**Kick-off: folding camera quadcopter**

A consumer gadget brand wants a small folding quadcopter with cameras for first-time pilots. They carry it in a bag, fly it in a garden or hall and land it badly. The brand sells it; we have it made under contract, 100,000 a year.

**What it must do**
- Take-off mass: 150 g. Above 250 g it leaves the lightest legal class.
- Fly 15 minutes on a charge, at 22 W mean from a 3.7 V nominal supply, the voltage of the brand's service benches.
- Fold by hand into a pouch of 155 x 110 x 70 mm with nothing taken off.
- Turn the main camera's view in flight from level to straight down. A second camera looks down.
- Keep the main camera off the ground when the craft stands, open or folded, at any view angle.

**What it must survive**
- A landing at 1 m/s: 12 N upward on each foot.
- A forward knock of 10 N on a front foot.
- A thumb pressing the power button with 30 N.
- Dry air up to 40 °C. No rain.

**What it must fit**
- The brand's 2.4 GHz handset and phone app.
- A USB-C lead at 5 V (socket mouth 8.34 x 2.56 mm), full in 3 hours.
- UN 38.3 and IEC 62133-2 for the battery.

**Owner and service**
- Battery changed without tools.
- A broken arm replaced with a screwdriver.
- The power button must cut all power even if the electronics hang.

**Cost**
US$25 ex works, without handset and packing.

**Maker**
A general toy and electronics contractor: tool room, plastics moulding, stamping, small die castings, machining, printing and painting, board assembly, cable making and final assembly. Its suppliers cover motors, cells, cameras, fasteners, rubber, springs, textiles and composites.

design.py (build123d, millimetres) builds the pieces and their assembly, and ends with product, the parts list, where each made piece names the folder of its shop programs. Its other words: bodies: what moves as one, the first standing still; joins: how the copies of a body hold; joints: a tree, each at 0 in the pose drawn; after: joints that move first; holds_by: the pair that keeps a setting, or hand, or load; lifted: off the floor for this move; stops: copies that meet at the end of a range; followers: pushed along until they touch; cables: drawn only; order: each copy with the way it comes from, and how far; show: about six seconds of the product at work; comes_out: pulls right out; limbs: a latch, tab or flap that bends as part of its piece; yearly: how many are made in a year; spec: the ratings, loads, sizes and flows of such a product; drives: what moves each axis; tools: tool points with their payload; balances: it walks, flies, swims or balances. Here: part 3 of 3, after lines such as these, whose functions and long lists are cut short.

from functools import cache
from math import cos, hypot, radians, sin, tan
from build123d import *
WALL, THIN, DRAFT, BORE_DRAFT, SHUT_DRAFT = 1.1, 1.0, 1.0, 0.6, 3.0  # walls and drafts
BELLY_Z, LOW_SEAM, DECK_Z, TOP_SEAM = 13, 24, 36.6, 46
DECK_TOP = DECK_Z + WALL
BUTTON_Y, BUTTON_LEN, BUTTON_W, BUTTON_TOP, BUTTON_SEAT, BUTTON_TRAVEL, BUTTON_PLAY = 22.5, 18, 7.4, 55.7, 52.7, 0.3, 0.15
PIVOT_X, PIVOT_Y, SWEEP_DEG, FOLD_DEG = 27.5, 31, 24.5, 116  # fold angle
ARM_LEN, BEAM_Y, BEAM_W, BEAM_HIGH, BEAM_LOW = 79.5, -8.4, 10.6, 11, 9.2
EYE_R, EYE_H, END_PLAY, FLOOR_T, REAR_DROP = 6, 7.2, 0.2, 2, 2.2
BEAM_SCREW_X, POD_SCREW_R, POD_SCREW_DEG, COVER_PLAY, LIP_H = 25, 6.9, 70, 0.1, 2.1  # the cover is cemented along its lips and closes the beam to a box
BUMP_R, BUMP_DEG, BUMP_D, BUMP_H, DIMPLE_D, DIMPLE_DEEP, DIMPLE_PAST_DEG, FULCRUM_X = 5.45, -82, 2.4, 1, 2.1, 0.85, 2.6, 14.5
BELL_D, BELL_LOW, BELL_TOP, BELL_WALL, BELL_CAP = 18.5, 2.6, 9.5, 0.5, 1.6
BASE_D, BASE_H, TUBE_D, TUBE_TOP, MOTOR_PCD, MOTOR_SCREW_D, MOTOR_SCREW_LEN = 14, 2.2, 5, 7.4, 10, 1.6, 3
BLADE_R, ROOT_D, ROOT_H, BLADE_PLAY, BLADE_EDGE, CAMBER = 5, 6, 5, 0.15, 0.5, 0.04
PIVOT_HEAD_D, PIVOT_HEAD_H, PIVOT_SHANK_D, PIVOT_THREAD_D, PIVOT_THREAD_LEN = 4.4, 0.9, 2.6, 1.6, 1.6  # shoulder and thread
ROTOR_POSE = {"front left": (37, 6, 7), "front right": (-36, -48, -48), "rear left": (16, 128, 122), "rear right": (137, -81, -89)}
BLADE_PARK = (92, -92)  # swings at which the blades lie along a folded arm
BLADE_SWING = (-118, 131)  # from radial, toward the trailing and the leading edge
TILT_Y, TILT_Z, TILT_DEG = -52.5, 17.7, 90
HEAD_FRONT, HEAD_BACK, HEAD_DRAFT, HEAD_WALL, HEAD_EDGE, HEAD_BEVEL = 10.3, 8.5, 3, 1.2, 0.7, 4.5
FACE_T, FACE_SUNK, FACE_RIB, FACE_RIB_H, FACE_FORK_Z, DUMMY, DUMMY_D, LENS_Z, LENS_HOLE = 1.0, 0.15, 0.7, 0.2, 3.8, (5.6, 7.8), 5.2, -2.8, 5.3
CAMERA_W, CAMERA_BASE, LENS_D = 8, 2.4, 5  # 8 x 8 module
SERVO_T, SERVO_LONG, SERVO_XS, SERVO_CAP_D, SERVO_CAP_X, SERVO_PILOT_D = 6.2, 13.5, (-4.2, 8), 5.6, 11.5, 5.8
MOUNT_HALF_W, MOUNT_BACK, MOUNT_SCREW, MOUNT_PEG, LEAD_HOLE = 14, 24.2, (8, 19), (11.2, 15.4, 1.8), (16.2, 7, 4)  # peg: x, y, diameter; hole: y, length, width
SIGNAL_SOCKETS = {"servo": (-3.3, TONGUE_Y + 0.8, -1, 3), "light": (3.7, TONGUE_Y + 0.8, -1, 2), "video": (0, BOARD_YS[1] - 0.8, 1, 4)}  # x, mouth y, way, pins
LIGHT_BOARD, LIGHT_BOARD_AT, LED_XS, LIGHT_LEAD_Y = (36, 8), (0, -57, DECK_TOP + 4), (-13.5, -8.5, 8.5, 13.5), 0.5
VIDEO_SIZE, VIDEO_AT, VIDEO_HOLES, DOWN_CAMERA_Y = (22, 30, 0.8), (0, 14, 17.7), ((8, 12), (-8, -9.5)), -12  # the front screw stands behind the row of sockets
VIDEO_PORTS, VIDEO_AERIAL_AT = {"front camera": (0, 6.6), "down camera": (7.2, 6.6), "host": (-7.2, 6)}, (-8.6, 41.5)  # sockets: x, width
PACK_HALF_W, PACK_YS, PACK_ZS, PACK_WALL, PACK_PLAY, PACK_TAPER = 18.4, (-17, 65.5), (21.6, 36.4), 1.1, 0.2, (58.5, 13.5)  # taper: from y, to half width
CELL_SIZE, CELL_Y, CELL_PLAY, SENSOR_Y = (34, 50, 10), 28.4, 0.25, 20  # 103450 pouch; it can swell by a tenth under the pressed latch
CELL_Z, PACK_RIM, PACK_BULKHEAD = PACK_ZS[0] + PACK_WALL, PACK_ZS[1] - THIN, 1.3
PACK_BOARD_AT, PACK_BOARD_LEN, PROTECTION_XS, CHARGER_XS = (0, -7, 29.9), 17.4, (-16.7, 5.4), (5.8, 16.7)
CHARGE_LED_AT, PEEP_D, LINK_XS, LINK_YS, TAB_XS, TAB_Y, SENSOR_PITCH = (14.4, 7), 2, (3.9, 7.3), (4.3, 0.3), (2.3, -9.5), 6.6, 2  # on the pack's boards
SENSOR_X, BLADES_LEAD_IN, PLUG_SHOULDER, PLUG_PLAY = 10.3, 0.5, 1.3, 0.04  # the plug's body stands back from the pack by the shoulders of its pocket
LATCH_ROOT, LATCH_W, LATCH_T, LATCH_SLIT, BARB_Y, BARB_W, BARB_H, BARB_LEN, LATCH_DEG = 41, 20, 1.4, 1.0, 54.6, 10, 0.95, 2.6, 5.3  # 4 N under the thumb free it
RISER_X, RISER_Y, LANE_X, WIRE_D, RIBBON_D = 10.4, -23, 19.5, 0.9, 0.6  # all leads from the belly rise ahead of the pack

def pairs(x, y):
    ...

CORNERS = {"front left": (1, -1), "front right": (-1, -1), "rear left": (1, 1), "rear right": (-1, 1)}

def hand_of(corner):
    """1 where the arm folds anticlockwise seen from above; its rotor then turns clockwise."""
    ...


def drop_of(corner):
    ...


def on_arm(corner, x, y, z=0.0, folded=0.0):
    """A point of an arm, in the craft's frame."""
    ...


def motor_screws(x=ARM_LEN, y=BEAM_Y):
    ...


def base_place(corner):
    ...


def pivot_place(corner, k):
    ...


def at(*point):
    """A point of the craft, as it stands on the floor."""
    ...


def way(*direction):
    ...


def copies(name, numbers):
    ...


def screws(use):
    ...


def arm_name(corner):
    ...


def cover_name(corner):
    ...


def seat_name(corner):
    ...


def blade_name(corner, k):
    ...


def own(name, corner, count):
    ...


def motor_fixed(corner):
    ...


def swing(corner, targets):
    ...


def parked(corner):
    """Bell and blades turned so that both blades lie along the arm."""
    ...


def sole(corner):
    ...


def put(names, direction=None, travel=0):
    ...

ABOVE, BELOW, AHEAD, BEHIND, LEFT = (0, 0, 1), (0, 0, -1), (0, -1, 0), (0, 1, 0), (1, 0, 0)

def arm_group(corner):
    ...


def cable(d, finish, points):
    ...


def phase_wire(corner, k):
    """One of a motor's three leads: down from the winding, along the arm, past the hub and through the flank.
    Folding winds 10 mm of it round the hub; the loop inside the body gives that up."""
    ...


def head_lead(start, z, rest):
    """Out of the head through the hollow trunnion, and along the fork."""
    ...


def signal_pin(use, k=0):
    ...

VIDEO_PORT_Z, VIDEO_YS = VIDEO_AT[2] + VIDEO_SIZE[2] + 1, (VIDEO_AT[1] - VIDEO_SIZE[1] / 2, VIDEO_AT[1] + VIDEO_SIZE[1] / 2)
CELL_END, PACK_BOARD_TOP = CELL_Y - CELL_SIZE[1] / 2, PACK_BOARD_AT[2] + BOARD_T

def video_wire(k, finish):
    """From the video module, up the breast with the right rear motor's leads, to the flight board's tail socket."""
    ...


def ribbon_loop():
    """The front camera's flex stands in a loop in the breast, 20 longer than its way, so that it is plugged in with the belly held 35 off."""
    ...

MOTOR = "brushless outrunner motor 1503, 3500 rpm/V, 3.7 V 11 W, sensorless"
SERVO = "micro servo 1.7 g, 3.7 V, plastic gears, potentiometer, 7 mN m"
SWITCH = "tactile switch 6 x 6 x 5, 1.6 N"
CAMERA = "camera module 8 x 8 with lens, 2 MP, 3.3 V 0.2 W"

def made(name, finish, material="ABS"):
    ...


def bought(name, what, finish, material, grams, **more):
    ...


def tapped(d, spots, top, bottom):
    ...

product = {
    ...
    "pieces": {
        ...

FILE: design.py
        **made("Battery protection board", "green plastic", "FR4"), **made("Battery charger board", "green plastic", "FR4"),
        **bought("Motor base", MOTOR, "black paint", "aluminium", 0.9, threads=tapped(MOTOR_SCREW_D, motor_screws(0, 0), 0, BASE_H)),
        **bought("Motor stator", MOTOR, "copper", "copper", 3.0),
        **bought("Motor bearing", MOTOR, "steel", "steel", 0.12),
        **bought("Motor bell", MOTOR, "chrome", "steel", 3.6, threads=tapped(PIVOT_THREAD_D, pairs(BLADE_R, 0), BELL_TOP, BELL_TOP - BELL_CAP)),
        "Motor screw": {"bought": "ISO7045 M1.6x3", "finish": "blackened steel"},  # with a locking patch on its thread
        "Shell screw": {"bought": "TAPPING 1.4x5", "finish": "blackened steel"},
        "Hinge O-ring": {"bought": "ORING 6x1", "material": "silicone", "finish": "black rubber"},
        **bought("Blade screw", "shoulder screw M1.6, shoulder 2.6 x 4.1, cross recess, thread lock", "#77777b paint", "steel", 0.28,
                 threads=[{"male": True, "d": PIVOT_THREAD_D, "pitch": 0.35, "from": [0, 0, 0], "to": [0, 0, -PIVOT_THREAD_LEN]}]),
        **bought("Tilt servo", SERVO, "black plastic", "plastic", 1.6), **bought("Tilt servo output", SERVO, "white plastic", "plastic", 0.1),
        **bought("Servo horn", "single-arm micro servo horn, 15 teeth", "white plastic", "plastic", 0.07),
        **bought("Camera module", CAMERA, "black plastic", "plastic", 0.5), **bought("Camera lens", CAMERA, "#e0558a plastic", "glass", 0.01),
        **bought("Motor connector", "Molex Pico-Lock 2.0 mm 3-pin side-entry socket with locking plug, 4 A a pin on 24 AWG", "black plastic", "plastic", 0.3),
        **{k: v for use, spec in SIGNAL_SOCKETS.items() for k, v in bought(f"{use.capitalize()} connector", f"JST SH {spec[3]}-pin side-entry socket with keyed plug", "white plastic", "plastic", 0.08).items()},
        **bought("Power switch", SWITCH, "black plastic", "plastic", 0.22), **bought("Power switch plunger", SWITCH, "black plastic", "plastic", 0.04),
        **bought("Barometer foam", "self-adhesive open-cell foam cap", "black foam", "foam", 0.01),
        **bought("Control antenna", "wire antenna 2.4 GHz, 31 mm", "white plastic", "copper", 0.06),
        **bought("Video antenna", "self-adhesive film antenna 2.4 GHz", "black plastic", "plastic", 0.1),
        **bought("Video module", "Wi-Fi video module with two camera ports and optical flow, 3.7 V 1 W", "green plastic", "FR4", 2.2),
        **bought("Battery plug", "blade battery connector, 4 pins at 2.5 mm, 15 A, male", "black plastic", "plastic", 0.9),
        **bought("Battery socket", "blade battery connector, 4 pins at 2.5 mm, 15 A, female", "black plastic", "plastic", 0.5),
        **bought("USB socket", "USB-C charging receptacle, 6 pins", "steel", "steel", 0.5),
        **bought("Battery cell", "lithium polymer pouch cell 103450, 3.7 V 1.8 Ah, 10 C", "aluminium", "aluminium", 34),
        **bought("Cell thermistor", "NTC thermistor 100k, film", "yellow plastic", "plastic", 0.02),
    },
    "bodies": {
        "frame": ["Chassis-1"],
        **{f"{c} arm": [arm_name(c), cover_name(c), *motor_fixed(c), *own("Motor screw", c, 3), *own("Hinge O-ring", c, 1), *screws(c)] for c in CORNERS},
        **{f"{c} bell": own("Motor bell", c, 1) + own("Blade screw", c, 2) for c in CORNERS},
        **{f"{c} blade {k + 1}": [blade_name(c, k)] for c in CORNERS for k in (0, 1)},
        "camera": ["Camera front-1", "Camera back-1", "Camera faceplate-1", "Tilt servo-1", "Camera module-1", "Camera lens-1", *screws("head")],
        "button": ["Power button-1", "Power switch plunger-1"],
        "battery": ["Battery case-1", "Battery lid-1", "Battery cell-1", "Cell thermistor-1", "Battery protection board-1", "Battery charger board-1", "Battery socket-1", "USB socket-1"],
    },
    "joins": [
        *[[name, "Flight board-1", "solder"] for name in (*copies("Motor connector", (1, 2, 3, 4)), "Servo connector-1", "Light connector-1", "Video connector-1", "Power switch-1", "Control antenna-1", "Battery plug-1")],
        *[[cover_name(c), arm_name(c), "glue"] for c in CORNERS],  # solvent cement; an arm with its motor is one spare part
        ["Power button-1", "Power switch plunger-1", "press"],
        ["Barometer foam-1", "Flight board-1", "glue"], ["Light board-1", "Chassis-1", "glue"],
        ["Camera module-1", "Camera front-1", "glue"], ["Camera faceplate-1", "Camera front-1", "glue"], ["Tilt servo-1", "Camera back-1", "glue"],
        *[[f"Camera lens-{n}", f"Camera module-{n}", "glue"] for n in (1, 2)], ["Camera module-2", "Belly shell-1", "glue"], ["Video antenna-1", "Belly shell-1", "glue"],
        ["Battery lid-1", "Battery case-1", "weld"],
        ["Battery cell-1", "Battery case-1", "glue"], ["Cell thermistor-1", "Battery cell-1", "glue"],  # both by adhesive tape
        ["Battery protection board-1", "Battery case-1", "glue"], ["Battery socket-1", "Battery protection board-1", "solder"],
        ["Battery charger board-1", "Battery case-1", "glue"], ["USB socket-1", "Battery charger board-1", "solder"],
    ],
    "joints": [
        *[{"name": f"{c} fold", "type": "hinge", "on": "frame", "moves": f"{c} arm", "at": at(on_arm(c, 0, 0, EYE_H / 2)), "axis": way(0, 0, hand_of(c)), "range": [0, FOLD_DEG],
           "after": {**parked(c), **({} if drop_of(c) else {**parked(c.replace("front", "rear")), c.replace("front", "rear") + " fold": FOLD_DEG})},
           "lifted": True, "holds_by": [f"{c} detent", seat_name(c)]} for c in CORNERS],
        *[{"name": f"{c} rotor", "type": "hinge", "on": f"{c} arm", "moves": f"{c} bell", "at": at((base_place(c) * Pos(0, 0, TUBE_TOP / 2)).position), "axis": way(0, 0, -hand_of(c))} for c in CORNERS],
        *[{"name": f"{c} blade {k + 1}", "type": "hinge", "on": f"{c} bell", "moves": f"{c} blade {k + 1}", "at": at((pivot_place(c, k) * Pos(0, 0, ROOT_H / 2)).position), "axis": way(0, 0, -hand_of(c)),
           "range": [end - ROTOR_POSE[c][1 + k] for end in BLADE_SWING], "after": {f"{c} blade {2 - k}": -ROTOR_POSE[c][2 - k]}, "holds_by": "load"} for c in CORNERS for k in (0, 1)],
        {"name": "camera tilt", "type": "hinge", "on": "frame", "moves": "camera", "at": at(0, TILT_Y, TILT_Z), "axis": [1, 0, 0], "range": [0, TILT_DEG]},
        {"name": "power button", "type": "slide", "on": "frame", "moves": "button", "at": at(0, BUTTON_Y, BUTTON_SEAT), "axis": way(*BELOW), "range": [0, BUTTON_TRAVEL], "holds_by": ["Power switch plunger-1", "Power switch-1"]},
        {"name": "battery slide", "type": "slide", "on": "frame", "moves": "battery", "at": at(0, CELL_Y, sum(PACK_ZS) / 2), "axis": way(*BEHIND), "range": [0, 76], "comes_out": True,
         "after": {"battery latch": LATCH_DEG}, "lifted": True, "holds_by": ["battery latch", "Chassis-1"]},
    ],
    "limbs": [
        *[{"name": f"{c} detent", "of": cover_name(c), "box": [[-10, -20, -2], [FULCRUM_X, 20, 3]], "at": at(on_arm(c, FULCRUM_X, BEAM_Y, LIP_H / 2)),
           "axis": way(on_arm(c, 0, hand_of(c)) - on_arm(c, 0, 0)), "range": [0, 4.5]} for c in CORNERS],
        {"name": "battery latch", "of": "Battery lid-1", "box": [[-LATCH_W / 2 - 0.3, LATCH_ROOT, PACK_ZS[1] - 2], [LATCH_W / 2 + 0.3, PACK_YS[1] + 1, PACK_ZS[1] + 4]],
         "at": at(0, LATCH_ROOT, PACK_ZS[1] - LATCH_T / 2), "axis": [-1, 0, 0], "range": [0, LATCH_DEG]},
    ],
    "followers": [{"joint": f"{c} detent", "between": [f"{c} detent", seat_name(c)], "toward": -1} for c in CORNERS],
    "stops": [
        *[{"joint": f"{c} fold", "at": end, "between": [arm_name(c), seat_name(c)]} for c in CORNERS for end in (0, FOLD_DEG)],
        {"joint": "power button", "at": BUTTON_TRAVEL, "between": ["Power switch plunger-1", "Power switch-1"]},
        {"joint": "battery slide", "at": 0, "between": ["Battery case-1", "Chassis-1"]},
    ],
    "drives": [
        *[{"joint": f"{c} rotor", "by": own("Motor stator", c, 1) + own("Motor bell", c, 1), "rated": 0.005, "peak": 0.008, "speed": 48000} for c in CORNERS],
        {"joint": "camera tilt", "by": ["Tilt servo-1", "Tilt servo output-1"], "rated": 0.004, "peak": 0.007, "speed": 60},
    ],
    "tools": [{"on": "Camera lens-1", "at": at(0, TILT_Y - HEAD_FRONT - 0.4, TILT_Z + LENS_Z), "payload_kg": 0}],

    # Rails, all from the one cell (3.7 V, 6 A mean, 13 A peak) through its protection board, which trips at 18 to 25 A, and the blade connector:
    #   VBAT 3.7 V: only the roof button's on/off latch, 7 uA, and what it switches: two MOSFETs, which start softly, and the regulator. A press cuts every rail below, and so the drives, without the processor.
    #   VSYS 3.7 V, 13 A: four three-phase speed controllers on the flight board, 3.1 A peak each, by three 24 AWG FEP wires and a 4 A locking plug to each motor.
    #     A wire and its pin carry 1.4 A rms in hover and 2.5 A at full throttle. A controller switches off a rotor whose back-EMF fails.
    #   VAUX 3.7 V, 0.6 A, through a 1.1 A resettable fuse: tilt servo (3-core ribbon), video module (four wires), light board (two wires; the processor flashes it by a MOSFET of its own).
    #   3.3 V, 0.1 A from the regulator: processor, speed controllers' chips, inertial sensor, barometer and receiver, all on the flight board.
    #   The video module feeds and reads both cameras through their flexes.
    #   USB 5 V, 0.8 A: the charger board, a 0.85 A switching charger that loses 0.3 W, stops when its current-setting resistor reads open, reads the thermistor on the cell and feeds the protection board by two wires.
    #   No brakes or encoders: each speed controller commutates on back-EMF. The handset's stop key stops all four through the processor.
    "cables": [
        *[phase_wire(c, k) for c in CORNERS for k in (-1, 0, 1)],
        cable(RIBBON_D, "#b8741a plastic", head_lead([((-2, HEAD_WALL - HEAD_FRONT + CAMERA_BASE + 1, LENS_Z - 2), BEHIND), ((-6.4, -1, -2.2), (-1, 0.3, 0.7))], -0.6, ribbon_loop())),
        cable(RIBBON_D, "orange rubber", head_lead([((SERVO_XS[0], 0, 2), (-1, 0, 0))], 0.6,
              [((-1.5, TILT_Y + LEAD_HOLE[0], TILT_Z + 6), ABOVE), ((-1.5, TILT_Y + LEAD_HOLE[0], DECK_TOP + 1), ABOVE), (signal_pin("servo"), BEHIND)])),
        cable(RIBBON_D, "#b8741a plastic", [("frame", (2.5, DOWN_CAMERA_Y + 2.5, BELLY_Z + WALL + CAMERA_BASE + 1), ABOVE), ("frame", (3.2, DOWN_CAMERA_Y + 5.2, VIDEO_PORT_Z), (0.4, 1, 0)), ("frame", (VIDEO_PORTS["down camera"][0], VIDEO_YS[0], VIDEO_PORT_Z), BEHIND)]),
        *[video_wire(k - 1.5, f"{colour} rubber") for k, colour in enumerate(("black", "white", "yellow", "red"))],
        cable(RIBBON_D, "grey rubber", [("frame", (-4, VIDEO_YS[1], VIDEO_AT[2] + 0.4), BEHIND), ("frame", (VIDEO_AERIAL_AT[0] + 1.5, VIDEO_AERIAL_AT[1], BELLY_Z + WALL + 0.5), (-1, 0.5, 0))]),
        *[cable(RIBBON_D, finish, [("frame", (signal_pin("light")[0] + 2 * k, LIGHT_BOARD_AT[1], LIGHT_BOARD_AT[2] + LIGHT_LEAD_Y), BEHIND), ("frame", signal_pin("light", k), BEHIND)]) for k, finish in ((-0.5, "red rubber"), (0.5, "black rubber"))],
        *[cable(0.3, "nickel", [("battery", (x, CELL_END, PACK_BOARD_TOP + 1), AHEAD), ("battery", (x, CELL_END - 1.4, PACK_BOARD_TOP + 1), AHEAD), ("battery", (x, PACK_BOARD_AT[1] + TAB_Y, PACK_BOARD_TOP), (0, -1, -1))]) for x in TAB_XS],
        *[cable(0.3, "yellow rubber", [("battery", (x, y, CELL_Z + CELL_SIZE[2] + 0.3), AHEAD) for y in (SENSOR_Y - 1, CELL_END - 1)] + [("battery", (x, PACK_BOARD_AT[1] + TAB_Y, PACK_BOARD_TOP), BELOW)])
          for x in (SENSOR_X - SENSOR_PITCH / 2, SENSOR_X + SENSOR_PITCH / 2)],
        *[cable(RIBBON_D, finish, [("battery", (x, PACK_BOARD_AT[1] + y, PACK_BOARD_TOP + rise), direction) for x, rise, direction in ((LINK_XS[0], 0, ABOVE), (sum(LINK_XS) / 2, 1.9, (1, 0, 0)), (LINK_XS[1], 0, BELOW))])
          for y, finish in zip(LINK_YS, ("red rubber", "black rubber"))],
    ],
    "order": [
        *[arm_group(c) for c in CORNERS],
        {"group": "camera front", "steps": [put("Camera front-1"), put(["Camera module-1", "Camera lens-1"], BEHIND, 15), put("Camera faceplate-1", AHEAD, 5)]},
        {"group": "head", "steps": [put("Camera back-1"), put(["Tilt servo-1", "Tilt servo output-1"], AHEAD, 12), put("@camera front", AHEAD, 12), put(screws("head"), BEHIND, 15),
                                    put("Servo horn-1", LEFT, 8), put(screws("horn"), LEFT, 10)]},
        {"group": "gimbal", "steps": [put("Camera yoke-1"), put("@head", BELOW, 35), put("Camera yoke cap-1", BELOW, 20), put(screws("yoke cap"), BELOW, 15)]},
        {"group": "flight board", "steps": [put("Flight board-1"), put([*copies("Motor connector", (1, 2, 3, 4)), "Servo connector-1", "Light connector-1", "Video connector-1"], ABOVE, 10),
                                            put(["Power switch-1", "Power switch plunger-1"], ABOVE, 10), put("Control antenna-1", ABOVE, 10), put("Barometer foam-1", ABOVE, 10), put("Battery plug-1", BELOW, 10)]},
        {"group": "belly", "steps": [put("Belly shell-1"), put(["Camera module-2", "Camera lens-2"], ABOVE, 15), put("Video module-1", ABOVE, 12), put(screws("video"), ABOVE, 15),
                                     put("Video antenna-1", ABOVE, 12), put("@rear left", ABOVE, 15), put("@rear right", ABOVE, 15)]},
        {"group": "pack board", "steps": [put("Battery protection board-1"), put("Battery socket-1", ABOVE, 8)]},
        {"group": "charger", "steps": [put("Battery charger board-1"), put("USB socket-1", ABOVE, 8)]},
        {"group": "pack", "steps": [put("Battery case-1"), put("Battery cell-1", ABOVE, 15), put("@pack board", ABOVE, 10), put("@charger", ABOVE, 10), put("Cell thermistor-1", ABOVE, 8), put("Battery lid-1", ABOVE, 8)]},
        put("Chassis-1"), put("@gimbal", BELOW, 35), put(screws("yoke"), ABOVE, 20),
        put("@belly", BELOW, 25), put(screws("belly"), BELOW, 20),  # before it closes, the camera's flex is plugged in and the long leads are passed up through the deck
        put("@flight board", ABOVE, 25), put(screws("board"), ABOVE, 15),
        put("@front left", ABOVE, 50), put("@front right", ABOVE, 50), put("Light board-1", ABOVE, 12), put("Light bar-1", ABOVE, 12),
        put("Power button-1", ABOVE, 10), put("Upper shell-1", ABOVE, 20), put(screws("top"), BELOW, 40), put("@pack", BEHIND, 80),
        *[step for c in CORNERS for k in (0, 1) for step in (put(blade_name(c, k), ABOVE, 10), put(own("Blade screw", c, 2)[k], ABOVE, 10))],
    ],
    "show": [
        {"move": {k: v for c in CORNERS for k, v in swing(c, (0, 0)).items()}, "seconds": 0.6},
        {"light": True, "seconds": 0.2},
        {"move": {**{f"{c} rotor": 1440 for c in CORNERS}, "camera tilt": TILT_DEG}, "seconds": 1.8, "steady": True},
        {"move": {**{f"{c} rotor": 2520 + parked(c)[f"{c} rotor"] for c in CORNERS}, "camera tilt": 0}, "seconds": 1.4, "steady": True},
        {"move": {k: v for c in CORNERS for k, v in swing(c, BLADE_PARK).items()}, "seconds": 0.6},
        {"move": {"rear left fold": FOLD_DEG, "rear right fold": FOLD_DEG}, "seconds": 0.9},
        {"move": {"front left fold": FOLD_DEG, "front right fold": FOLD_DEG}, "seconds": 0.9},
    ],
    # Loads: a touch-down at 1 m/s on each foot, a knock on a front leg toward its arm's stop, and a thumb on the button.
    "spec": {"grams": 150, "volts": 3.7, "watts": 22, "run_hours": 0.25,
             "loads": [*[{"on": cover_name(c), "newtons": 12, "way": way(*ABOVE), "at": at(sole(c))} for c in CORNERS],
                       {"on": cover_name("front left"), "newtons": 10, "way": way(*AHEAD), "at": at(sole("front left"))},
                       {"on": "Power button-1", "newtons": 30, "way": way(*BELOW), "at": at(0, BUTTON_Y, BUTTON_TOP)}]},
}
